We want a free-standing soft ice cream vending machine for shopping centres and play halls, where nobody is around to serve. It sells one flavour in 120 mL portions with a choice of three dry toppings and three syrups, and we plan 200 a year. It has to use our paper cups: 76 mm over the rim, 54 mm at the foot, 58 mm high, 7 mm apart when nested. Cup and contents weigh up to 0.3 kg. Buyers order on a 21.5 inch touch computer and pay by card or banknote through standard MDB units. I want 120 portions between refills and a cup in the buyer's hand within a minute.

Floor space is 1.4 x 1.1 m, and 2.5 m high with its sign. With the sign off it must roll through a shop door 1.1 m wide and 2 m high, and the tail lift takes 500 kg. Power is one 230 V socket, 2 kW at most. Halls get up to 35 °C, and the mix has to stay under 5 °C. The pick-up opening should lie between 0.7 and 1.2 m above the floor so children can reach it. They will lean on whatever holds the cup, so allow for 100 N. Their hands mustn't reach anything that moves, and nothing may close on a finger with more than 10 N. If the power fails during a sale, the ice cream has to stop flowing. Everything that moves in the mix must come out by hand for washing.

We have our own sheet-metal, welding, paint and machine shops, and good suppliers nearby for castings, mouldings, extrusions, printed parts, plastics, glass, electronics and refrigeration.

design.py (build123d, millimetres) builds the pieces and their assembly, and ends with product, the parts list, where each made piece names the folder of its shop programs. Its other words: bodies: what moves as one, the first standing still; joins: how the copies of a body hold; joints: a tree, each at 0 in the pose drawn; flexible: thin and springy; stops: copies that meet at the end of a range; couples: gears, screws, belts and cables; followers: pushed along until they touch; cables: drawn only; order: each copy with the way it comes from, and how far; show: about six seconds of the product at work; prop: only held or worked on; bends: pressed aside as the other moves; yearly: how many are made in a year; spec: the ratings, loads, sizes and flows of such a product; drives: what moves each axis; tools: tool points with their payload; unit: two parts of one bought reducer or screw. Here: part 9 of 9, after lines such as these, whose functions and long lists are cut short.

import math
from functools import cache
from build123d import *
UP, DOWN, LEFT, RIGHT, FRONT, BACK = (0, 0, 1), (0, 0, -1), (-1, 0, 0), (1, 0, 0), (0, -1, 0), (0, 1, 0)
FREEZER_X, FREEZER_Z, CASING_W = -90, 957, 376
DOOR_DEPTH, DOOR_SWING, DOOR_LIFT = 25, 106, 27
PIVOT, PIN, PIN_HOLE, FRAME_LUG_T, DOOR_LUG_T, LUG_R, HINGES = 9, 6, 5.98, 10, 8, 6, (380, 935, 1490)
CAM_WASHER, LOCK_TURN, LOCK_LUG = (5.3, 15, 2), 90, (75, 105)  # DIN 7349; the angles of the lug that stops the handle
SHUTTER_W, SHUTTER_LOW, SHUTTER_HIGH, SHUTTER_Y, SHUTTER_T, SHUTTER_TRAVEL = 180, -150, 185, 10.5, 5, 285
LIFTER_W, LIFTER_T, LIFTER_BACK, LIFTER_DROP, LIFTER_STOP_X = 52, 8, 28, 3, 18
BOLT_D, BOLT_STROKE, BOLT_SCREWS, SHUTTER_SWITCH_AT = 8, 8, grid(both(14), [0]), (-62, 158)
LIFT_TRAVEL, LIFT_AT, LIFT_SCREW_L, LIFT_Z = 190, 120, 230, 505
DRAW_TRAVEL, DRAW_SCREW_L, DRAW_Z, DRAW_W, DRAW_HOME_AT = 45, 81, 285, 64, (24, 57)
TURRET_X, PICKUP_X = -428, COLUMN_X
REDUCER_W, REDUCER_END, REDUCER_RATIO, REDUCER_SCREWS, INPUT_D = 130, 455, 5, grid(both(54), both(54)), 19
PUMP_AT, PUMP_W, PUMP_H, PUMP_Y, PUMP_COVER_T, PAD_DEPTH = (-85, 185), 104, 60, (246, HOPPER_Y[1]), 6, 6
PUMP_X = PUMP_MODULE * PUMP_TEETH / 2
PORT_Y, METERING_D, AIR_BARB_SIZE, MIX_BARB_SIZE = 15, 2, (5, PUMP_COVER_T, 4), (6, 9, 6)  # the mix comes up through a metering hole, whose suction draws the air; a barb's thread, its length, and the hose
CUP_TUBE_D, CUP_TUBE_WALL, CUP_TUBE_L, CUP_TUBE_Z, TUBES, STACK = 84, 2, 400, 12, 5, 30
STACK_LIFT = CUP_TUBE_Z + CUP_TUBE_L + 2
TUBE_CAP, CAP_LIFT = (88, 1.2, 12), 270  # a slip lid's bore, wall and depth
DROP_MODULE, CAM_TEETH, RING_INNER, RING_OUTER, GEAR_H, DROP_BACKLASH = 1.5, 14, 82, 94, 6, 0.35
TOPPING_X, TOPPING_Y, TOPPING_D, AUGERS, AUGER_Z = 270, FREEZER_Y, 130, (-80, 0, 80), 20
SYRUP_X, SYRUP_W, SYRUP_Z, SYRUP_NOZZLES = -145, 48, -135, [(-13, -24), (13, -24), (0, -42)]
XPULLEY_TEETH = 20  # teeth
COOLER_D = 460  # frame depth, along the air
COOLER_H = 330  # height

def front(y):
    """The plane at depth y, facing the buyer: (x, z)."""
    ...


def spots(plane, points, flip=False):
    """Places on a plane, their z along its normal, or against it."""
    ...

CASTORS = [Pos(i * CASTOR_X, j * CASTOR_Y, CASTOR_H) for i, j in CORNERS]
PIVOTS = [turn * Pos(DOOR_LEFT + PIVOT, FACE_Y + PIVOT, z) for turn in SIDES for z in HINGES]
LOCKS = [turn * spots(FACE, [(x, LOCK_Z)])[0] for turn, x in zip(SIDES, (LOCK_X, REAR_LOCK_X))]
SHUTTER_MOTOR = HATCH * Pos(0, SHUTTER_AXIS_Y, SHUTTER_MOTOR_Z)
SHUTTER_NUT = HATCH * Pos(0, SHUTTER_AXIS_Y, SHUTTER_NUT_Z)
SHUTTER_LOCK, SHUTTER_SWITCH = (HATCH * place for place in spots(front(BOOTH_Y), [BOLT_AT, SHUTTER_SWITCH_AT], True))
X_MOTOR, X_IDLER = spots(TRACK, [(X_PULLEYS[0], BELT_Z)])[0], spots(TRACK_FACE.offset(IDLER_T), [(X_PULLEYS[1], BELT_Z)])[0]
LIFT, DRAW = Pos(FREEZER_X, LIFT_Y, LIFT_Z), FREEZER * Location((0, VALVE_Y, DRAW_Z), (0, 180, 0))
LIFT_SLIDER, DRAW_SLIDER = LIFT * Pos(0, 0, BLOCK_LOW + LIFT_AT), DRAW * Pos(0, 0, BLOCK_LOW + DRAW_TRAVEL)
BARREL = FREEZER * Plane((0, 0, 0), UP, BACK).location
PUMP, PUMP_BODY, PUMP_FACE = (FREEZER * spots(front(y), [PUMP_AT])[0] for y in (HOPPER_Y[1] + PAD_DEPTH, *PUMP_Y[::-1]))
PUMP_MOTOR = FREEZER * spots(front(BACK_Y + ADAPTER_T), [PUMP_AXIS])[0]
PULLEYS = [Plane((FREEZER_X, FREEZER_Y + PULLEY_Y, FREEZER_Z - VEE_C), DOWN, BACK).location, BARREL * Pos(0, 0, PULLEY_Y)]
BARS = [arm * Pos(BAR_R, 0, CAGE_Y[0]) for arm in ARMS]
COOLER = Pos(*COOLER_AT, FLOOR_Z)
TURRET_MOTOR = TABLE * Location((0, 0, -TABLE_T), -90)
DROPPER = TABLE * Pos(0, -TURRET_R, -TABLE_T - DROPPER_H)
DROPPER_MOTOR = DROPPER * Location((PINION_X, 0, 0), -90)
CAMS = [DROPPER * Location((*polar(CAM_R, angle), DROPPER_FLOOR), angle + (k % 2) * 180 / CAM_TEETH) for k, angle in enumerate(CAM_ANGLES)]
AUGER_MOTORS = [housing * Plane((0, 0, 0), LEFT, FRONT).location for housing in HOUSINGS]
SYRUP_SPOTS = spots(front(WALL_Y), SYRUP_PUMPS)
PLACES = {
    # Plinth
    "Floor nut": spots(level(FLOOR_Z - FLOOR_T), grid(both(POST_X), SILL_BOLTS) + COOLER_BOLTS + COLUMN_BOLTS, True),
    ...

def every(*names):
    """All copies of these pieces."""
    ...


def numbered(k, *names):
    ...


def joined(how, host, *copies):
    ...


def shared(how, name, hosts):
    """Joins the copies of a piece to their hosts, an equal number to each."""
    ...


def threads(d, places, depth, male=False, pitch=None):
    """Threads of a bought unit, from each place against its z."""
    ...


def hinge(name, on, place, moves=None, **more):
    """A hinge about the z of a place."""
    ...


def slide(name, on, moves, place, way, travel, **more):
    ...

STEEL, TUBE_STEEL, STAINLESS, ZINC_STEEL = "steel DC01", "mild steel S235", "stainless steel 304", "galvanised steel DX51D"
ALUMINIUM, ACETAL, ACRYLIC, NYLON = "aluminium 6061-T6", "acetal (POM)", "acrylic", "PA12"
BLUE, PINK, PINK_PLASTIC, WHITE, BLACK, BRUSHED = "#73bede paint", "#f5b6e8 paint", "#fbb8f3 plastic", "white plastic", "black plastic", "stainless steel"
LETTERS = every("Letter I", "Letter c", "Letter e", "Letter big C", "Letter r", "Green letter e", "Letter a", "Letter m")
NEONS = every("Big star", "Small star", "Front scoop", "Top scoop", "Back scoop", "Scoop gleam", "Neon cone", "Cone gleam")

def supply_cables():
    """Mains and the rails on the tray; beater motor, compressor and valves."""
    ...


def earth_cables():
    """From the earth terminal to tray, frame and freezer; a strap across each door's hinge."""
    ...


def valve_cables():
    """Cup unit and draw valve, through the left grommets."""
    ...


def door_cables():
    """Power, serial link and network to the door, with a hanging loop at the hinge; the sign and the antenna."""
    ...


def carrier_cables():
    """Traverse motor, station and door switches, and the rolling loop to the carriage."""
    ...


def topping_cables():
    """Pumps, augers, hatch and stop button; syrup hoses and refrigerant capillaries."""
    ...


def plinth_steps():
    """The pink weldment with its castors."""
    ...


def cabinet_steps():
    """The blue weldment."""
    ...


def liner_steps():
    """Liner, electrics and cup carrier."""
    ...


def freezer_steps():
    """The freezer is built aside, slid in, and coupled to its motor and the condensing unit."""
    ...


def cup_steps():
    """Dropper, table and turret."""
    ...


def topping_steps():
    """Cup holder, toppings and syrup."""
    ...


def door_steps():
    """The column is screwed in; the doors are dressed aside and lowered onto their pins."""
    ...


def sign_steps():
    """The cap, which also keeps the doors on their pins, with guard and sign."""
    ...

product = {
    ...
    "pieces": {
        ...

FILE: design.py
        "Relief valve": {"bought": "relief valve M5, opens at 1.5 bar, food grade", "material": "stainless steel 304", "finish": BRUSHED, "grams": 14,
            "threads": threads(5, [Location()], PUMP_COVER_T, True)},
        "Air barb": {"bought": "hose barb M5, hose 4, food grade", "material": "stainless steel 304", "finish": BRUSHED, "grams": 3, "threads": threads(5, [Location()], AIR_BARB_SIZE[1], True)},
        "Mix barb": {"bought": "hose barb M6, hose 6, food grade", "material": "stainless steel 304", "finish": BRUSHED, "grams": 5, "threads": threads(6, [Location()], MIX_BARB_SIZE[1], True)},
        "Air jet bracket": {"folder": "air_jet_bracket", "material": STAINLESS, "finish": BRUSHED},
        "Air jet": {"bought": "air jet 0.2, M8 bulkhead, barb 5", "material": "stainless steel 304", "finish": BRUSHED, "grams": 8, "threads": threads(8, [Location()], 12, True)},
        "Air jet nut": {"bought": "ISO4032 M8", "material": STAINLESS},
        "Idler gear": {"folder": "idler_gear", "material": ACETAL, "finish": WHITE},
        "Drive gear": {"folder": "drive_gear", "material": ACETAL, "finish": WHITE},
        "Pump shaft": {"folder": "pump_shaft", "material": "stainless steel 303", "finish": BRUSHED},
        "Pump seal": {"bought": "lip seal 10 x 22 x 6, food grade", "material": "silicone", "finish": "black rubber", "grams": 2},
        "Pump hub": {"folder": "pump_hub", "material": "stainless steel 303", "finish": BRUSHED},
        "Drive pin": {"bought": "ISO2338 4x14", "material": STAINLESS},
        "Pump set screw": {"bought": "ISO4026 M4x4"},
        "Pump motor plate": {"folder": "pump_motor_plate", "material": STAINLESS, "finish": BRUSHED},
        "Pump gearbox": {"bought": "worm gear motor 24 V 200 rpm, 0.35 N m, 58 x 40, shaft 8 mm", "material": "zinc alloy", "finish": "zinc alloy", "grams": 230,
            "threads": [{"male": False, "d": 4, "pitch": 0.7, "from": [-35, -15, 0], "to": [-35, -15, -6]},
                        {"male": False, "d": 4, "pitch": 0.7, "from": [-35, 15, 0], "to": [-35, 15, -6]},
                        {"male": False, "d": 4, "pitch": 0.7, "from": [13, -15, 0], "to": [13, -15, -6]},
                        {"male": False, "d": 4, "pitch": 0.7, "from": [13, 15, 0], "to": [13, 15, -6]}]},
        "Pump motor": {"bought": "worm gear motor 24 V 200 rpm, 0.35 N m, 58 x 40, shaft 8 mm", "material": "nickel steel", "finish": "nickel", "grams": 160},
        "Pump motor tags": {"bought": "worm gear motor 24 V 200 rpm, 0.35 N m, 58 x 40, shaft 8 mm", "material": "brass", "finish": "brass", "grams": 0.22},
        "Pump motor shaft": {"bought": "worm gear motor 24 V 200 rpm, 0.35 N m, 58 x 40, shaft 8 mm", "material": "steel", "finish": "steel", "grams": 18.7},
        "Pump motor screw": {"bought": "ISO10642 M4x8"},
        "Cooler frame": {"bought": "R290 condensing unit 230 V, 1400 W cooling, compressor 750 W, fan motor 35 W, with accumulator, fan guard and sealed high-pressure cut-out 26 bar 6 A", "material": "zinc steel", "finish": "zinc steel", "grams": 12850},
        "Cooler compressor": {"bought": "R290 condensing unit 230 V, 1400 W cooling, compressor 750 W, fan motor 35 W, with accumulator, fan guard and sealed high-pressure cut-out 26 bar 6 A", "material": "mild steel S235", "finish": "black steel", "grams": 15500},
        "Cooler pipes": {"bought": "R290 condensing unit 230 V, 1400 W cooling, compressor 750 W, fan motor 35 W, with accumulator, fan guard and sealed high-pressure cut-out 26 bar 6 A", "material": "copper", "finish": "copper", "grams": 498},
        "Cooler fan": {"bought": "R290 condensing unit 230 V, 1400 W cooling, compressor 750 W, fan motor 35 W, with accumulator, fan guard and sealed high-pressure cut-out 26 bar 6 A", "material": "aluminium", "finish": "aluminium", "grams": 152},
        "Cooler bolt": {"bought": "ISO4017 M6x10"},
        "Valve block": {"bought": "twin refrigerant solenoid valve, 230 V 2 x 8 W", "material": "brass", "finish": "brass", "grams": 420},
        "Hopper regulator": {"bought": "evaporator pressure regulator for R290, 1/4 inch solder, with check valve, holds 3.5 bar", "material": "brass", "finish": "brass", "grams": 190},
        "Bypass valve": {"bought": "hot gas bypass regulator for R290, 1/4 inch solder, 1 kW, opens under 0.9 bar", "material": "brass", "finish": "brass", "grams": 190},
        "Liquid line": {"folder": "liquid_line", "material": "copper", "finish": "copper"},
        "Suction line": {"folder": "suction_line", "material": "copper", "finish": "copper"},
        "Suction sleeve": {"bought": "foam pipe insulation 12 x 9, cut to 940", "material": "foam", "finish": "black rubber", "grams": 35},
        "Liquid clip": {"bought": "P-clip 8 mm, band 12 wide, rubber-lined steel", "material": "zinc steel", "finish": "zinc steel", "grams": 6},
        "Suction clip": {"bought": "P-clip 30 mm, band 12 wide, rubber-lined steel", "material": "zinc steel", "finish": "zinc steel", "grams": 14},
        "Air mask": {"folder": "air_mask", "material": ZINC_STEEL, "finish": "zinc steel"},
        "Inlet seal": {"bought": "self-adhesive foam strip 10 x 12, cut to 1260", "material": "foam", "finish": "black rubber", "grams": 15},
        "Air hood": {"folder": "air_hood", "material": ZINC_STEEL, "finish": "zinc steel"},
        "Hood screw": {"bought": "TAPPING 4.2x9.5"},
        "Outlet seal": {"bought": "self-adhesive foam strip 10 x 12, cut to 1050", "material": "foam", "finish": "black rubber", "grams": 13},
        "Table": {"folder": "table", "material": STAINLESS, "finish": BRUSHED},
        "Turret gearbox": {"bought": "worm gear motor 24 V 10 rpm, 3.5 N m, 58 x 40, shaft 8 mm", "material": "zinc alloy", "finish": "zinc alloy", "grams": 230,
            "threads": [{"male": False, "d": 4, "pitch": 0.7, "from": [-35, -15, 0], "to": [-35, -15, -6]},
                        {"male": False, "d": 4, "pitch": 0.7, "from": [-35, 15, 0], "to": [-35, 15, -6]},
                        {"male": False, "d": 4, "pitch": 0.7, "from": [13, -15, 0], "to": [13, -15, -6]},
                        {"male": False, "d": 4, "pitch": 0.7, "from": [13, 15, 0], "to": [13, 15, -6]}]},
        "Turret motor": {"bought": "worm gear motor 24 V 10 rpm, 3.5 N m, 58 x 40, shaft 8 mm", "material": "nickel steel", "finish": "nickel", "grams": 160},
        "Turret motor tags": {"bought": "worm gear motor 24 V 10 rpm, 3.5 N m, 58 x 40, shaft 8 mm", "material": "brass", "finish": "brass", "grams": 0.22},
        "Turret motor shaft": {"bought": "worm gear motor 24 V 10 rpm, 3.5 N m, 58 x 40, shaft 8 mm", "material": "steel", "finish": "steel", "grams": 18.7},
        "Turret pod": {"folder": "turret_pod", "material": ALUMINIUM, "finish": "aluminium"},
        "Turret bearing outer ring": {"bought": "BEARING 6802"},
        "Turret bearing inner ring": {"bought": "BEARING 6802"},
        "Turret motor screw": {"bought": "ISO7380 M4x12"},
        "Turret hub": {"folder": "turret_hub", "material": ALUMINIUM, "finish": "aluminium"},
        "Hub set screw": {"bought": "ISO4026 M4x4"},
        "Lower disc": {"folder": "lower_disc", "material": ACRYLIC, "finish": BLACK},
        "Upper disc": {"folder": "upper_disc", "material": ACRYLIC, "finish": "clear"},
        "Disc screw": {"bought": "ISO7380 M4x12"},
        "Cup tube": {"folder": "cup_tube", "material": ACRYLIC, "finish": "clear"},
        "Tube cap": {"bought": "slip lid 88 x 12, food grade", "material": "LDPE", "finish": WHITE, "grams": 10},
        "Cup stack": {"bought": "paper cups 120 mL, sleeve of 30", "material": "card", "finish": "#cfe6f7 plastic", "grams": 180, "prop": True},

        "Turret magnet": {"bought": "rod magnet 6 x 30", "material": "steel", "finish": "nickel", "grams": 6},
        "Turret switch": {"bought": "Hall switch 24 V, NPN", "material": "ABS", "finish": BLACK, "grams": 6},
        "Table nut": {"bought": "CLINCH M3"},
        "Dropper bolt": {"bought": "ISO7380 M4x35"},
        "Dropper body": {"folder": "dropper_body", "material": NYLON, "finish": WHITE},
        "Dropper gearbox": {"bought": "worm gear motor 24 V 100 rpm, 0.65 N m, 58 x 40, shaft 8 mm", "material": "zinc alloy", "finish": "zinc alloy", "grams": 230,
            "threads": [{"male": False, "d": 4, "pitch": 0.7, "from": [-35, -15, 0], "to": [-35, -15, -6]},
                        {"male": False, "d": 4, "pitch": 0.7, "from": [-35, 15, 0], "to": [-35, 15, -6]},
                        {"male": False, "d": 4, "pitch": 0.7, "from": [13, -15, 0], "to": [13, -15, -6]},
                        {"male": False, "d": 4, "pitch": 0.7, "from": [13, 15, 0], "to": [13, 15, -6]}]},
        "Dropper motor": {"bought": "worm gear motor 24 V 100 rpm, 0.65 N m, 58 x 40, shaft 8 mm", "material": "nickel steel", "finish": "nickel", "grams": 160},
        "Dropper motor tags": {"bought": "worm gear motor 24 V 100 rpm, 0.65 N m, 58 x 40, shaft 8 mm", "material": "brass", "finish": "brass", "grams": 0.22},
        "Dropper motor shaft": {"bought": "worm gear motor 24 V 100 rpm, 0.65 N m, 58 x 40, shaft 8 mm", "material": "steel", "finish": "steel", "grams": 18.7},
        "Dropper motor screw": {"bought": "ISO10642 M4x8"},
        "Dropper pinion": {"folder": "dropper_pinion", "material": STAINLESS, "finish": BRUSHED},
        "Cam ring": {"folder": "cam_ring", "material": NYLON, "finish": WHITE},
        "Dropper cam": {"folder": "dropper_cam", "material": NYLON, "finish": WHITE},
        "Topping shelf": {"folder": "topping_shelf", "material": STAINLESS, "finish": BRUSHED},
        "Auger motor": {"bought": "gear motor 37 mm, 24 V, 60 rpm, 0.5 N m, with hexagon drive dog 10", "material": "steel", "finish": "zinc steel", "grams": 158,
            "threads": [{"male": False, "d": 3, "pitch": 0.5, "from": [13.423, 0.75, 0], "to": [13.423, 0.75, -3]},
                        {"male": False, "d": 3, "pitch": 0.5, "from": [0, 8.5, 0], "to": [0, 8.5, -3]},
                        {"male": False, "d": 3, "pitch": 0.5, "from": [-13.423, 0.75, 0], "to": [-13.423, 0.75, -3]},
                        {"male": False, "d": 3, "pitch": 0.5, "from": [-13.423, -14.75, 0], "to": [-13.423, -14.75, -3]},
                        {"male": False, "d": 3, "pitch": 0.5, "from": [0, -22.5, 0], "to": [0, -22.5, -3]},
                        {"male": False, "d": 3, "pitch": 0.5, "from": [13.423, -14.75, 0], "to": [13.423, -14.75, -3]}]},
        "Auger motor shaft": {"bought": "gear motor 37 mm, 24 V, 60 rpm, 0.5 N m, with hexagon drive dog 10", "material": "steel", "finish": "steel", "grams": 12},
        "Auger motor washer": {"bought": "ISO7089 M3"},
        "Auger motor screw": {"bought": "ISO7380 M3x5"},
        "Auger": {"folder": "auger", "material": NYLON, "finish": WHITE},
        "Auger housing": {"folder": "auger_housing", "material": ACRYLIC, "finish": "clear"},
        "Auger ring": {"bought": "ORING 21x2", "material": "silicone"},
        "Pilot pin": {"bought": "ISO2338 5x24", "material": STAINLESS, "finish": BRUSHED},
        "Housing pin": {"bought": "detent pin 5 x 50 with ring, stainless, 12 kN double shear", "material": STAINLESS, "finish": BRUSHED, "grams": 11},
        "Flap": {"folder": "flap", "material": "silicone", "finish": "white rubber"},
        "Canister": {"folder": "canister", "material": ACRYLIC, "finish": "clear"},
        "Canister lid": {"folder": "canister_lid", "material": ACETAL, "finish": WHITE},
        "Funnel": {"folder": "funnel", "material": STAINLESS, "finish": BRUSHED},
        "Funnel front": {"folder": "funnel_front", "material": STAINLESS, "finish": BRUSHED},
        "Syrup bracket": {"folder": "syrup_bracket", "material": STAINLESS, "finish": BRUSHED},
        "Syrup nozzle": {"bought": "hose nozzle, M8 bulkhead, barb 5", "material": "stainless steel 304", "finish": BRUSHED, "grams": 8, "threads": threads(8, [Location()], 12, True)},
        "Nozzle nut": {"bought": "ISO4032 M8"},
        "Syrup pump": {"bought": "peristaltic pump with gear motor, 24 V 0.4 A, 100 rpm, 150 mL/min", "material": "PC", "finish": "#3a3a40 plastic", "grams": 190},
        "Syrup rotor": {"bought": "peristaltic pump with gear motor, 24 V 0.4 A, 100 rpm, 150 mL/min", "material": "acetal (POM)", "finish": WHITE, "grams": 20},
        "Syrup bottle": {"bought": "syrup bottle 1 L", "material": "HDPE", "finish": WHITE, "grams": 60, "prop": True},
        "Electrics tray": {"folder": "electrics_tray", "material": ZINC_STEEL, "finish": "zinc steel"},
        "Inverter": {"bought": "frequency inverter 230 V 0.75 kW", "material": "ABS", "finish": "dark grey plastic", "grams": 950},
        "Mains filter": {"bought": "mains filter 250 V 16 A", "material": "steel", "finish": "zinc steel", "grams": 300},
        "Motion supply": {"bought": "enclosed power supply 230 V to 24 V 150 W", "material": "aluminium", "finish": "aluminium", "grams": 480},
        "Logic supply": {"bought": "enclosed power supply 230 V to 12 V 150 W", "material": "aluminium", "finish": "aluminium", "grams": 480},
        "Traverse driver": {"bought": "stepper driver 24 V 4.2 A", "material": "aluminium", "finish": "black paint", "grams": 280},
        "Freezer controller": {"bought": "soft-serve freezer controller 230 V, 3 relays, mix level input, with cylinder probe", "material": "ABS", "finish": "grey plastic", "grams": 320},
        "Router": {"bought": "4G and Wi-Fi router 12 V 0.5 A", "material": "steel", "finish": "black paint", "grams": 220},
        "Supply buffer": {"bought": "capacitor buffer module 24 V 5 A, 200 J, with timer and supply-lost contact", "material": "aluminium", "finish": "aluminium", "grams": 450},
        "DIN rail": {"bought": "top-hat rail 35 x 7.5, 300 long", "material": "steel", "finish": "zinc steel", "grams": 100},
        "Breaker": {"bought": "residual-current breaker 230 V 16 A 30 mA, clip-on", "material": "PA6", "finish": WHITE, "grams": 220},
        "Cooling contactor": {"bought": "contactor 230 V 20 A, clip-on", "material": "PA6", "finish": "grey plastic", "grams": 200},
        "Drive contactor": {"bought": "contactor 230 V 20 A, coil 12 V, clip-on", "material": "PA6", "finish": "grey plastic", "grams": 320},
        "Terminals": {"bought": "terminal blocks 4 mm2, 14 ways with earth, clip-on", "material": "PA6", "finish": "grey plastic", "grams": 140},
        "Duct": {"bought": "slotted wiring duct 40 x 30, 800 long", "material": "PVC", "finish": "grey plastic", "grams": 180},
        "Earth pad": {"folder": "earth_pad", "material": TUBE_STEEL, "finish": BLUE},
        "Earth lock washer": {"bought": "serrated lock washer M4, DIN 6798", "material": "steel", "finish": "zinc steel", "grams": 0.3},
        "Earth lug": {"bought": "ring terminal M4, 2.5 mm2", "material": "copper", "finish": "tin", "grams": 1},
        "Earth screw": {"bought": "ISO7380 M4x6"},
        "Standoff": {"bought": "STANDOFF M3x10"},
        "Controller": {"folder": "controller", "material": "FR4", "finish": "green"},
        "Grommet": {"bought": "rubber grommet 30 x 24 x 1.2", "material": "rubber", "finish": "black rubber", "grams": 3},
        "Line grommet": {"bought": "rubber grommet 14 x 11 x 6", "material": "rubber", "finish": "black rubber", "grams": 1},
        "Cable clip": {"bought": "stand-off cable clip 13 x 40, self-adhesive", "material": "PA6", "finish": WHITE, "grams": 4},
        "Sign box": {"bought": "junction box 12 V with six sockets, fused 5 A, IP65, self-adhesive", "material": "ABS", "finish": WHITE, "grams": 35},
        "Mains plug": {"bought": "moulded mains plug 230 V 16 A with earth, on its cord", "material": "PVC", "finish": BLACK, "grams": 45},
        "Table grommet": {"bought": "rubber grommet 30 x 24 x 2", "material": "rubber", "finish": "black rubber", "grams": 3},
        "Antenna": {"bought": "4G and Wi-Fi puck antenna 50 x 20 with coaxial lead and TS9 plug, IP65, self-adhesive", "material": "ABS", "finish": BLACK, "grams": 40},
        "Roof grommet": {"bought": "sealing rubber grommet 8 x 4 x 2", "material": "rubber", "finish": "black rubber", "grams": 0.4},
        "Gland": {"bought": "cable gland M20 with lock nut", "material": "PA6", "finish": BLACK, "grams": 12, "threads": threads(20, [Location()], 12, True, 1.5)},
        "Gland nut": {"bought": "lock nut M20 x 1.5", "material": "PA6", "finish": BLACK, "grams": 3, "threads": threads(20, [Pos(0, 0, 6)], 6, False, 1.5)},
        "Stop station": {"bought": "emergency stop station, 2 NC, 24 V 3 A", "material": "ABS", "finish": "yellow plastic", "grams": 150},
        "Stop button": {"bought": "emergency stop station, 2 NC, 24 V 3 A", "material": "ABS", "finish": "red plastic", "grams": 30},
        "Door switch": {"bought": "gas-tight door interlock switch with plunger, for use near propane, 24 V 3 A", "material": "PA6", "finish": BLACK, "grams": 45},
        "Tapping screw": {"bought": "TAPPING 4.2x13"},
        "M3x6 button screw": {"bought": "ISO7380 M3x6"},
        "M3x8 button screw": {"bought": "ISO7380 M3x8"},
        "M3x10 button screw": {"bought": "ISO7380 M3x10"},
        "M4x6 button screw": {"bought": "ISO7380 M4x6"},
        "M4x8 button screw": {"bought": "ISO7380 M4x8"},
        "M4x10 button screw": {"bought": "ISO7380 M4x10"},
        "M3x6 cap screw": {"bought": "ISO4762 M3x6"},
        "M3x10 cap screw": {"bought": "ISO4762 M3x10"},
        "M4 clinch nut": {"bought": "CLINCH M4"},
        "M4 lock nut": {"bought": "ISO10511 M4"},
        "M8 lock nut": {"bought": "ISO7040 M8"},
    },
    "bodies": {
        "frame": [],
        **{f"castor {k}": numbered(k, "Castor fork") for k in range(1, len(PLACES["Castor fork"]) + 1)},
        **{f"wheel {k}": numbered(k, "Castor wheel") for k in range(1, len(PLACES["Castor wheel"]) + 1)},
        "door": every("Main door", "Door lug", "Door stiffener", "Window frame", "Pane", "Pane gasket", "Window screw", "Wave", "Valance", "Cherry", "Screen case",
            "Screen tape", "Screen glass", "Note acceptor", "Note stud", "Note nut", "Card reader", "Card display", "Door unit screw", "Lock case", "Cable clip")
            + numbered(1, "Door post", "Cam hook", "Earth pad", "Earth lock washer", "Earth lug", "Earth screw") + every("Hinge plug")[:3],
        **{f"lock {k}": numbered(k, "Lock handle", "Lock cam", "Cam washer", "Cam screw") for k in range(1, len(PLACES["Lock handle"]) + 1)},
        "rear door": every("Rear door", "Rear lug", "Rear stiffener", "Rear lock case", "Rear lock screw", "Outlet seal", "Outlet mesh", "Inlet mesh", "Top mesh")
            + numbered(2, "Door post", "Cam hook", "Earth pad", "Earth lock washer", "Earth lug", "Earth screw") + every("Hinge plug")[3:],
        "shutter": every("Shutter", "Shutter lug", "Shutter lug screw", "Shutter lug nut") + ["Hall magnet-1"],
        "lifter": every("Lifter", "Shutter nut", "Shutter nut screw"),
        "shutter bolt": every("Shutter bolt"),
        "shutter rotor": every("Shutter screw"),
        "traverse rotor": every("Traverse motor shaft", "Traverse pulley", "Pulley set screws"),
        "idler": every("Idler"),
        "carriage": every("Traverse block", "Carriage", "Carriage washer", "Carriage screw", "Belt anchor", "Anchor screw", "Belt clamp", "Clamp screw", "Chain clip",
            "Station magnet", "Lift motor", "Lift motor screw", "Lift rail", "Lift rail screw", "Lift stop", "Lift switch", "Lift switch screw"),
        "lift rotor": every("Lift screw"),
        "lift": every("Lift nut", "Lift block", "Lift slider", "Lift nut screw", "Lift flag", "Lift flag screw", "Lift magnet", "Holder", "Holder cheek", "Lamp plate", "UV lamp",
            "Holder screw", "Dish", "Dish screw", "Cup eye", "Eye screw", "Cup"),
        "draw rotor": every("Draw screw"),
        "draw": every("Draw nut", "Draw block", "Draw slider", "Draw slider screw", "Draw nut screw", "Draw flag", "Draw flag screw", "Draw magnet", "Piston", "Piston ring", "Piston pin"),
        "beater": every("Beater shaft", "Spider", "Beater bar", "Beater flight", "Pusher", "Shaft seal", "Reducer output"),
        **{f"blade {k}": numbered(k, "Blade") for k in range(1, len(BARS) + 1)},
        "reducer input": every("Reducer input", "Large pulley", "Large pulley screw"),
        "beater rotor": every("Beater motor shaft", "Small pulley", "Small pulley screw"),
        "idler gear": every("Idler gear"),
        "mix pump": every("Drive gear", "Pump shaft", "Pump hub", "Drive pin", "Pump set screw", "Pump motor shaft"),
        "fan": every("Cooler fan"),
        "turret": every("Turret motor shaft", "Turret bearing inner ring", "Turret hub", "Hub set screw", "Lower disc", "Upper disc", "Disc screw", "Cup tube",
            "Turret magnet"),
        **{f"stack {k}": numbered(k, "Cup stack") for k in range(1, len(PLACES["Cup stack"]) + 1)},
        **{f"cap {k}": numbered(k, "Tube cap") for k in range(1, TUBES + 1)},
        "dropper": every("Dropper motor shaft", "Dropper pinion"),
        "cam ring": every("Cam ring"),
        **{f"cam {k}": numbered(k, "Dropper cam") + ["Hall magnet-2"] * (k == len(CAMS)) for k in range(1, len(CAMS) + 1)},
        **{f"auger {k}": numbered(k, "Auger motor shaft", "Auger", "Auger ring") for k in range(1, len(PLACES["Auger motor shaft"]) + 1)},
        **{f"syrup {k}": numbered(k, "Syrup rotor") for k in range(1, len(PLACES["Syrup rotor"]) + 1)},
    },
    "joins": [
        # Screws without a lock nut go in with medium threadlocker on carriage, lift, pulleys, turret and lock cams
        # MIG welds on the tubes, stitch welds on the skins, spot welds on the stiffeners
        *joined("weld", "Floor-1", *every("Plinth skirt", "Side beam", "Cross beam")), ["Plinth skirt-1", "Plinth skirt-2", "weld"], *joined("press", "Floor-1", *every("Floor nut")),
        *[[cross, beam, "weld"] for cross in every("Cross beam") for beam in every("Side beam")],
        *[[f"Castor pad-{k + 1}", beam, "weld"] for k in range(4) for beam in (f"Side beam-{k % 2 + 1}", f"Cross beam-{k // 2 * 2 + 1}")],
        *[[rail, post, "weld"] for post in ("Post-1", "Post-3") for rail in numbered(1, "Side sill", "Side rail", "Bracket rail", "Top side rail", "Side panel")],
        *[[rail, post, "weld"] for post in ("Post-2", "Post-4") for rail in [*numbered(2, "Side sill", "Side rail", "Bracket rail", "Top side rail", "Side panel"), "Side rail-3"]],
        *[[rail, post, "weld"] for post in ("Post-1", "Post-2") for rail in numbered(1, "Cross rail", "Deck rail", "Top cross rail")],
        *[[rail, post, "weld"] for post in ("Post-3", "Post-4") for rail in ("Rear sill-1", "Top cross rail-2")],
        *[[rail, host, "weld"] for rail in ("Cross rail-2", "Liner rail-2") for host in ("Bracket rail-1", "Side rail-3", *every("Bearer"))],
        *joined("weld", "Liner rail-1", "Side rail-1", "Side rail-2"), *joined("weld", "Top cross rail-3", *every("Top side rail")),
        *[[post, rail, "weld"] for post in every("Track post") for rail in every("Liner rail")], *shared("weld", "Side stiffener", every("Side panel")), ["Drip tray-1", "Liner-1", "rests"],
        *shared("weld", "Frame lug", ["Post-1", "Post-4"]), *shared("press", "Hinge pin", every("Frame lug")), ["Keeper-1", "Post-3", "weld"], ["Column tab-1", "Top cross rail-1", "weld"],
        *shared("glue", "Bumper", ["Cross rail-1", "Top cross rail-1", "Rear sill-1", "Top cross rail-2"]),
        *[[ledge, rail, "weld"] for ledge, rail in zip(every("Ledge"), ("Side rail-1", "Side rail-2", "Bracket rail-1", "Side rail-3"))],
        *joined("weld", "Riser strip-1", "Side rail-1", "Bracket rail-1"), *joined("weld", "Riser strip-2", "Side rail-2", "Side rail-3"),
        *joined("weld", "Left wall strip-1", "Bracket rail-1", "Top side rail-1"), *joined("weld", "Right wall strip-1", "Side rail-3", "Bracket rail-2", "Top side rail-2"),
        *joined("weld", "Kick plate-1", *numbered(1, "Cross rail", "Deck rail")),
        ["Floor mesh-1", "Floor-1", "glue"], *shared("glue", "Side mesh", every("Side panel")), *joined("glue", "Rear door-1", *every("Outlet mesh", "Inlet mesh", "Top mesh")),
        *joined("glue", "Main gasket-1", "Post-1", "Cross rail-1", "Top cross rail-1"), *joined("glue", "Rear gasket-1", "Post-3", "Post-4", "Rear sill-1", "Top cross rail-2"),
        *joined("glue", "Column-1", *every("Seam gasket", "Hatch wiper")), *shared("glue", "Hinge plug", every("Main door", "Rear door")), *joined("glue", "Freezer bead-1", *every("Chassis", "Casing back")),
        *joined("weld", "Main door-1", *every("Door lug", "Door stiffener")), *joined("glue", "Valance-1", "Cherry-1", "Wave-1"), ["Wave-1", "Main door-1", "glue"],
        *joined("glue", "Pane gasket-1", "Pane-1", "Window frame-1"), ["Card display-1", "Card reader-1", "glue"],
        *joined("weld", "Rear door-1", *every("Rear lug", "Rear stiffener")), *shared("weld", "Door post", every("Main door", "Rear door")), ["Lock bar-1", "Column-1", "weld"],
        *shared("weld", "Cam hook", every("Door post")),
        *joined("press", "Main door-1", *every("Note stud")),
        ["Shutter mount-1", "Column-1", "weld"], ["Steps panel-1", "Column-1", "glue"], ["Hall magnet-1", "Shutter-1", "glue"],
        *joined("weld", "Booth front-1", "Booth hood-1", "Booth floor-1"), ["Booth hood-1", "Booth floor-1", "weld"], *joined("glue", "Booth hood-1", *every("Light barrier", "Lifter stop")),
        *joined("weld", "Roof-1", *every("Cap skirt", "Guard bracket")), ["Cap skirt-1", "Cap skirt-2", "weld"], *shared("weld", "Door retainer", every("Cap skirt")),
        *shared("press", "Guard nut", every("Guard bracket")), *joined("press", "Roof-1", *every("Roof nut")),
        *joined("glue", "Arch back-1", *every("Arch light")), *joined("glue", "Arch face-1", "Arch rim-1", "Neon backing-1", *LETTERS), *joined("glue", "Neon backing-1", *NEONS),
        *shared("glue", "Side star", ["Guard-1", "Guard-2", "Guard-2", "Guard-1"]),
        *joined("glue", "Carriage-1", "Station magnet-1", "Chain clip-1"), ["Cable trough-1", "Liner-1", "weld"], ["Lift magnet-1", "Lift flag-1", "glue"], ["Cup-1", "Dish-1", "rests"],
        *[[cheek, host, "weld"] for cheek in every("Holder cheek") for host in every("Holder", "Lamp plate")], ["UV lamp-1", "Lamp plate-1", "glue"], *joined("weld", "Booth floor-1", *every("Dock pin")),
        *joined("weld", "Drip tray-1", *every("Drip tray end")), *joined("weld", "Leak tray-1", *every("Leak tray end")),
        *joined("weld", "Barrel-1", *every("Barrel end", "Feed tube", "Face plate")), *joined("weld", "Hopper-1", *every("Hopper front", "Hopper back", "Feed tube", "Casing top")),
        *joined("weld", "Hopper back-1", *every("Pump pad", "Pipe hook", "Air jet bracket")), *joined("weld", "Pump pad-1", *every("Pump stud", "Pump sleeve")), *joined("weld", "Feed pipe-1", *every("Feed nipple", "Pipe barb")),
        *joined("press", "Feed tube-1", *every("Nipple ring")), *joined("press", "Nozzle ring-1", *every("Nozzle", "Head")),
        *joined("weld", "Casing-1", *every("Face plate", "Chassis", "Casing back", "Casing top")), *joined("weld", "Casing back-1", *every("Barrel end", "Chassis", "Casing top", "Pump sleeve")),
        ["Evaporator-1", "Barrel-1", "solder"], *joined("solder", "Hopper coil-1", *every("Hopper", "Hopper regulator")), ["Bypass valve-1", "Cooler pipes-1", "solder"],
        *joined("solder", "Suction line-1", "Evaporator-1", "Cooler pipes-1"), *joined("solder", "Liquid line-1", "Valve block-1", "Cooler pipes-1"),
        *joined("clamp", "Liquid line-1", *every("Liquid clip")), *joined("clamp", "Suction sleeve-1", *every("Suction clip")), ["Suction sleeve-1", "Suction line-1", "glue"],
        ["Inlet seal-1", "Air mask-1", "glue"], ["Outlet seal-1", "Rear door-1", "glue"],
        *joined("weld", "Beater shaft-1", *every("Spider", "Pusher")), *[[rod, spider, "weld"] for rod in every("Beater bar", "Beater flight") for spider in every("Spider")],
        *[[f"Hanger-{k + 1}", f"Bearer-{k % 2 + 1}", "weld"] for k in range(4)],
        *joined("weld", "Face plate-1", *every("Head stud")), *joined("press", "Casing-1", *every("Cover stud")),
        ["Shaft seal-1", "Beater shaft-1", "press"], ["Nose bush-1", "Head-1", "press"], ["Pump pin-1", "Pump body-1", "press"], ["Pump seal-1", "Pump pad-1", "press"], ["Drive pin-1", "Pump hub-1", "press"],
        ["Halo-1", "Valve cover-1", "glue"], ["Draw magnet-1", "Draw flag-1", "glue"], *[["Piston pin-1", host, "snap"] for host in every("Draw slider", "Piston")], ["Mix probe-1", "Hopper back-1", "weld"],
        *joined("glue", "Lid foam-1", "Hopper lid-1", "Lid liner-1"), ["Lid liner-1", "Hopper-1", "rests"], ["Leak tray-1", "Chassis-1", "rests"],
        *[[sleeve, disc, "glue"] for sleeve in every("Cup tube") for disc in every("Lower disc", "Upper disc")], *joined("glue", "Lower disc-1", *every("Turret magnet")),
        *joined("press", "Turret pod-1", *every("Turret bearing outer ring")), *joined("press", "Turret hub-1", *every("Turret bearing inner ring")),
        ["Table nut-1", "Table-1", "press"], *joined("press", "Topping shelf-1", *every("Shelf nut")), *joined("weld", "Topping shelf-1", *every("Pilot pin")), *joined("snap", "Topping shelf-1", *every("Housing pin")),
        ["Dropper pinion-1", "Dropper motor shaft-1", "glue"], ["Hall magnet-2", "Dropper cam-4", "glue"], *shared("glue", "Canister", every("Auger housing")),
        *shared("rests", "Canister lid", every("Canister")), *joined("rests", "Liner-1", *every("Syrup bottle")), ["Funnel front-1", "Funnel-1", "weld"],
        ["Sign box-1", "Roof-1", "glue"], ["Antenna-1", "Roof-1", "glue"], ["Cable clip-1", "Main door-1", "glue"], *joined("press", "Electrics tray-1", *every("Standoff", "Tray nut")),
        *[[pad, host, "weld"] for pad, host in zip(every("Earth pad"), ("Main door-1", "Rear door-1", "Post-1", "Post-4", "Post-4"))], *joined("clamp", "DIN rail-1", *every("Breaker", "Cooling contactor", "Drive contactor", "Terminals")),
    ],
    "joints": [
        *[hinge(f"castor {k}", "frame", place, holds_by="hand") for k, place in enumerate(CASTORS, 1)],
        *[hinge(f"wheel {k}", f"castor {k}", place, holds_by="hand") for k, place in enumerate(PLACES["Castor wheel"], 1)],
        *[hinge(name, "frame", pivot * Rot(180, 0, 0), range=[0, DOOR_SWING], after={lock: LOCK_TURN}, holds_by="hand") for name, pivot, lock in (("door", PIVOTS[1], "lock 1"), ("rear door", PIVOTS[4], "lock 2"))],
        *[hinge(f"lock {k}", door, lock * Rot(180, 0, 0), range=[0, LOCK_TURN], holds_by=[case, f"Lock handle-{k}"]) for k, door, case, lock in zip((1, 2), ("door", "rear door"), every("Lock case", "Rear lock case"), LOCKS)],
        slide("shutter bolt", "frame", "shutter bolt", SHUTTER_LOCK, BACK, (0, BOLT_STROKE)), hinge("shutter rotor", "frame", SHUTTER_MOTOR),
        *[slide(name, "frame", name, SHUTTER_NUT, UP, (low, SHUTTER_TRAVEL), after={"shutter bolt": BOLT_STROKE}) for name, low in (("lifter", -LIFTER_DROP), ("shutter", 0))],
        slide("traverse", "frame", "carriage", LIFT, RIGHT, (TURRET_X - FREEZER_X, PICKUP_X - FREEZER_X)), hinge("traverse rotor", "frame", X_MOTOR), hinge("idler", "frame", X_IDLER),
        slide("lift", "carriage", "lift", LIFT_SLIDER, UP, (-LIFT_AT, LIFT_TRAVEL - LIFT_AT), after={"traverse": PICKUP_X - FREEZER_X}),  # it rises fully only at the hatch
        hinge("lift rotor", "carriage", LIFT),
        slide("draw", "frame", "draw", DRAW_SLIDER, UP, (0, DRAW_TRAVEL)), hinge("draw rotor", "frame", DRAW),
        hinge("beater", "frame", BARREL), hinge("reducer input", "frame", PULLEYS[1]), hinge("beater rotor", "frame", PULLEYS[0]),
        *[hinge(f"blade {k}", "beater", bar, slack=True) for k, bar in enumerate(BARS, 1)],
        hinge("mix pump", "frame", PUMP_MOTOR), hinge("idler gear", "frame", PUMP_FACE * Pos(-PUMP_X, 0, 0)),
        hinge("fan", "frame", COOLER * spots(front(100 - COOLER_D / 2), [(0, COOLER_H / 2 + 10)])[0]),
        hinge("turret", "frame", TURRET_MOTOR), hinge("dropper", "frame", DROPPER_MOTOR), hinge("cam ring", "frame", DROPPER),
        *[hinge(f"cam {k}", "frame", place) for k, place in enumerate(CAMS, 1)],
        *[slide(f"cap {k}", "turret", f"cap {k}", place, UP, (0, CAP_LIFT), loose=True) for k, place in enumerate(PLACES["Tube cap"], 1)],
        *[slide(f"stack {k}", "turret", f"stack {k}", place, UP, (0, STACK_LIFT), loose=True, after={f"cap {k + 1}": CAP_LIFT}) for k, place in enumerate(PLACES["Cup stack"], 1)],
        *[hinge(f"auger {k}", "frame", place) for k, place in enumerate(AUGER_MOTORS, 1)], *[hinge(f"syrup {k}", "frame", place) for k, place in enumerate(SYRUP_SPOTS, 1)],
    ],
    "stops": [
        {"joint": "door", "at": 0, "between": ["Main door-1", "Bumper-1"]}, {"joint": "door", "at": DOOR_SWING, "between": ["Main door-1", "Side panel-1"]},
        {"joint": "rear door", "at": 0, "between": ["Rear door-1", "Bumper-3"]}, {"joint": "rear door", "at": DOOR_SWING, "between": ["Rear door-1", "Side panel-2"]},
        *[{"joint": f"lock {k}", "at": end, "between": [f"Lock handle-{k}", case]} for k, case in enumerate(every("Lock case", "Rear lock case"), 1) for end in (0, LOCK_TURN)],
        {"joint": "shutter", "at": 0, "between": ["Shutter-1", "Shutter stop-1"]}, {"joint": "shutter", "at": SHUTTER_TRAVEL, "between": ["Shutter-1", "Shutter stop-2"]},
        {"joint": "lifter", "at": -LIFTER_DROP, "between": ["Lifter-1", "Lifter stop-1"]}, {"joint": "lifter", "at": SHUTTER_TRAVEL, "between": ["Lifter-1", "Shutter motor bracket-1"]},
        *[{"joint": "shutter bolt", "at": end, "between": ["Shutter bolt-1", "Shutter lock-1"]} for end in (0, BOLT_STROKE)],
        {"joint": "traverse", "at": TURRET_X - FREEZER_X, "between": ["Traverse block-1", "Traverse buffer-1"]}, {"joint": "traverse", "at": PICKUP_X - FREEZER_X, "between": ["Traverse block-2", "Traverse buffer-2"]},
        {"joint": "lift", "at": -LIFT_AT, "between": ["Lift block-1", "Lift stop-1"]}, {"joint": "lift", "at": LIFT_TRAVEL - LIFT_AT, "between": ["Lift block-1", "Lift stop-2"]},
        {"joint": "draw", "at": 0, "between": ["Draw block-1", "Draw stop-2"]}, {"joint": "draw", "at": DRAW_TRAVEL, "between": ["Draw block-1", "Draw stop-1"]},
    ],
    "bends": [["Main gasket-1", "Main door-1"], ["Seam gasket-1", "Main door-1"], ["Rear gasket-1", "Rear door-1"],
              *[[every("Main gasket", "Rear gasket")[k // len(HINGES)], copy] for k, copy in enumerate(every("Hinge plug"))]],
    "followers": [{"joint": "shutter", "between": ["Shutter lug-1", "Lifter-1"], "toward": -1}],
    "couples": [
        {"follows": "shutter rotor", "drive": "lifter", "ratio": -360 / 8, "between": ["Shutter screw-1", "Shutter nut-1"], "unit": True},
        {"follows": "traverse rotor", "drive": "traverse", "ratio": 360 / (3 * XPULLEY_TEETH), "between": ["Traverse pulley-1", "Belt clamp-1"], "belt": "Traverse belt-1"},
        {"follows": "idler", "drive": "traverse rotor", "between": ["Idler-1", "Traverse pulley-1"], "belt": "Traverse belt-1"},
        {"follows": "lift rotor", "drive": "lift", "ratio": -360 / 2, "between": ["Lift screw-1", "Lift nut-1"], "unit": True},
        {"follows": "draw rotor", "drive": "draw", "ratio": 360 / 2, "between": ["Draw screw-1", "Draw nut-1"], "unit": True},
        {"follows": "reducer input", "drive": "beater", "ratio": REDUCER_RATIO, "between": ["Reducer input-1", "Reducer output-1"], "unit": True},
        # the belt's cogs aren't drawn
        {"follows": "beater rotor", "drive": "reducer input", "between": ["Small pulley-1", "Large pulley-1"], "belt": "Beater belt-1"},
        {"follows": "idler gear", "drive": "mix pump", "ratio": -1, "between": ["Idler gear-1", "Drive gear-1"]},
        {"follows": "cam ring", "drive": "dropper", "ratio": -CAM_TEETH / RING_OUTER, "between": ["Cam ring-1", "Dropper pinion-1"]},
        *[{"follows": f"cam {k}", "drive": "cam ring", "ratio": RING_INNER / CAM_TEETH, "between": [f"Dropper cam-{k}", "Cam ring-1"]} for k in range(1, 5)],
    ],
    "drives": [
        {"joint": "lifter", "by": ["Shutter motor-1", "Shutter screw-1"], "rated": 25, "peak": 30, "speed": 120},
        {"joint": "shutter bolt", "by": ["Shutter lock-1", "Shutter bolt-1"], "rated": 2, "peak": 3, "speed": 100},
        {"joint": "traverse", "by": ["Traverse motor stator-1", "Traverse motor shaft-1"], "rated": 60, "peak": 110, "speed": 300},
        {"joint": "lift", "by": ["Lift motor-1", "Lift screw-1"], "rated": 150, "peak": 300, "speed": 25},
        {"joint": "draw", "by": ["Draw motor-1", "Draw screw-1"], "rated": 250, "peak": 400, "speed": 15},
        {"joint": "beater", "by": ["Beater motor housing-1", "Beater motor shaft-1"], "rated": 43, "peak": 70, "speed": 850},
        {"joint": "mix pump", "by": ["Pump gearbox-1", "Pump motor shaft-1"], "rated": 0.35, "peak": 0.7, "speed": 960},
        {"joint": "fan", "by": ["Cooler frame-1", "Cooler fan-1"], "rated": 0.1, "peak": 0.15, "speed": 7800},
        {"joint": "turret", "by": ["Turret gearbox-1", "Turret motor shaft-1"], "rated": 3.5, "peak": 7, "speed": 48},
        {"joint": "dropper", "by": ["Dropper gearbox-1", "Dropper motor shaft-1"], "rated": 0.65, "peak": 1.3, "speed": 480},
        *[{"joint": f"auger {k}", "by": numbered(k, "Auger motor", "Auger motor shaft"), "rated": 0.5, "peak": 1, "speed": 290} for k in (1, 2, 3)],
        *[{"joint": f"syrup {k}", "by": numbered(k, "Syrup pump", "Syrup rotor"), "rated": 0.2, "peak": 0.4, "speed": 600} for k in (1, 2, 3)],
    ],
    # Rails: 230 V 16 A from the cord through breaker and filter to the terminals; 24 V 6.5 A from the motion supply (5 A at most are drawn at once); 12 V 12.5 A from the logic supply.
    # The stop button and both door switches lie in series in the 12 V coil of the drive contactor, which feeds motion supply, inverter and cooling contactor: each cuts every drive, fan and compressor too.
    # The buffer then feeds the controller for 4 s more, also when the mains fail; its contact opens the READY line, and the controller shuts the draw valve and moves nothing else.
    # 230 V: inverter 4.2 A to the beater motor (1.9 A, 3.3 A in delta), set to draw 950 W at most; the freezer controller reads the cylinder's probe and the mix probe and works inverter, cooling contactor (compressor 4 A, fan 0.25 A) and both valves.
    #   When the mix is out or warm it opens the READY line, and nothing is sold. The high-pressure cut-out lies in the compressor's live core, and opens it at 26 bar.
    # 24 V: traverse driver 4.2 A to the traverse motor (2.8 A); the controller (5 A fuse) has DRV8825 drivers 2.2 A for draw, lift and shutter (1.5 A each),
    #   and 5 A MOSFET outputs for turret, dropper and mix pump (0.6 A, 2.5 A stalled), three augers (1.2 A), three syrup pumps (0.4 A), the shutter's bolt (0.3 A) and the UV lamp; each has its own keyed plug and cable, see PLUGS.
    # Inputs of the controller, 24 V NPN: three station switches, lift, draw, turret, dropper and shutter switch, cup eye, light curtain. Traverse and lift run only while the shutter is shut and bolted.
    # The worm gears and the lead screws of lift and draw hold without a brake.
    # Earth: tray, frame, freezer and each door have a wire and a screw of their own; the motors have theirs in their cables.
    # 12 V: touch computer 3 A (serial link to the controller, network to the router, MDB to note acceptor and card reader), router (its antenna is on the roof), halo, and the sign 4 A through its junction box.
    "cables": [
        *supply_cables(), *earth_cables(), *valve_cables(), *door_cables(), *carrier_cables(), *topping_cables(),
    ],
    "order": [
        *plinth_steps(), *cabinet_steps(), *liner_steps(), *cup_steps(), *freezer_steps(), *topping_steps(), *door_steps(), *sign_steps(),
    ],
    "show": [
        {"move": {"traverse": TURRET_X - FREEZER_X, "turret": 0, "beater": 360}, "seconds": 1},
        {"move": {"dropper": 413, "beater": 720}, "seconds": 0.6},
        {"move": {"traverse": 0, "beater": 1080}, "seconds": 0.9},
        {"move": {"draw": DRAW_TRAVEL, "lift": -20, "beater": 1260, "mix pump": 180}, "seconds": 0.5},
        {"move": {"lift": -LIFT_AT + 30, "beater": 1800, "mix pump": 720, "turret": 72}, "seconds": 1.2},
        {"move": {"draw": 0}, "seconds": 0.4},
        {"move": {"traverse": TOPPING_X + SYRUP_X - FREEZER_X}, "seconds": 0.5},
        {"move": {"syrup 1": 360}, "seconds": 0.3},
        {"move": {"traverse": TOPPING_X - FREEZER_X}, "seconds": 0.4},
        {"move": {"auger 2": -360}, "seconds": 0.4},
        {"move": {"traverse": PICKUP_X - FREEZER_X}, "seconds": 0.4},
        {"move": {"lift": LIFT_TRAVEL - LIFT_AT}, "seconds": 0.6},
        {"move": {"shutter bolt": BOLT_STROKE}, "seconds": 0.2},
        {"move": {"lifter": SHUTTER_TRAVEL}, "seconds": 1},
        {"light": True, "seconds": 0.5},
    ],
}
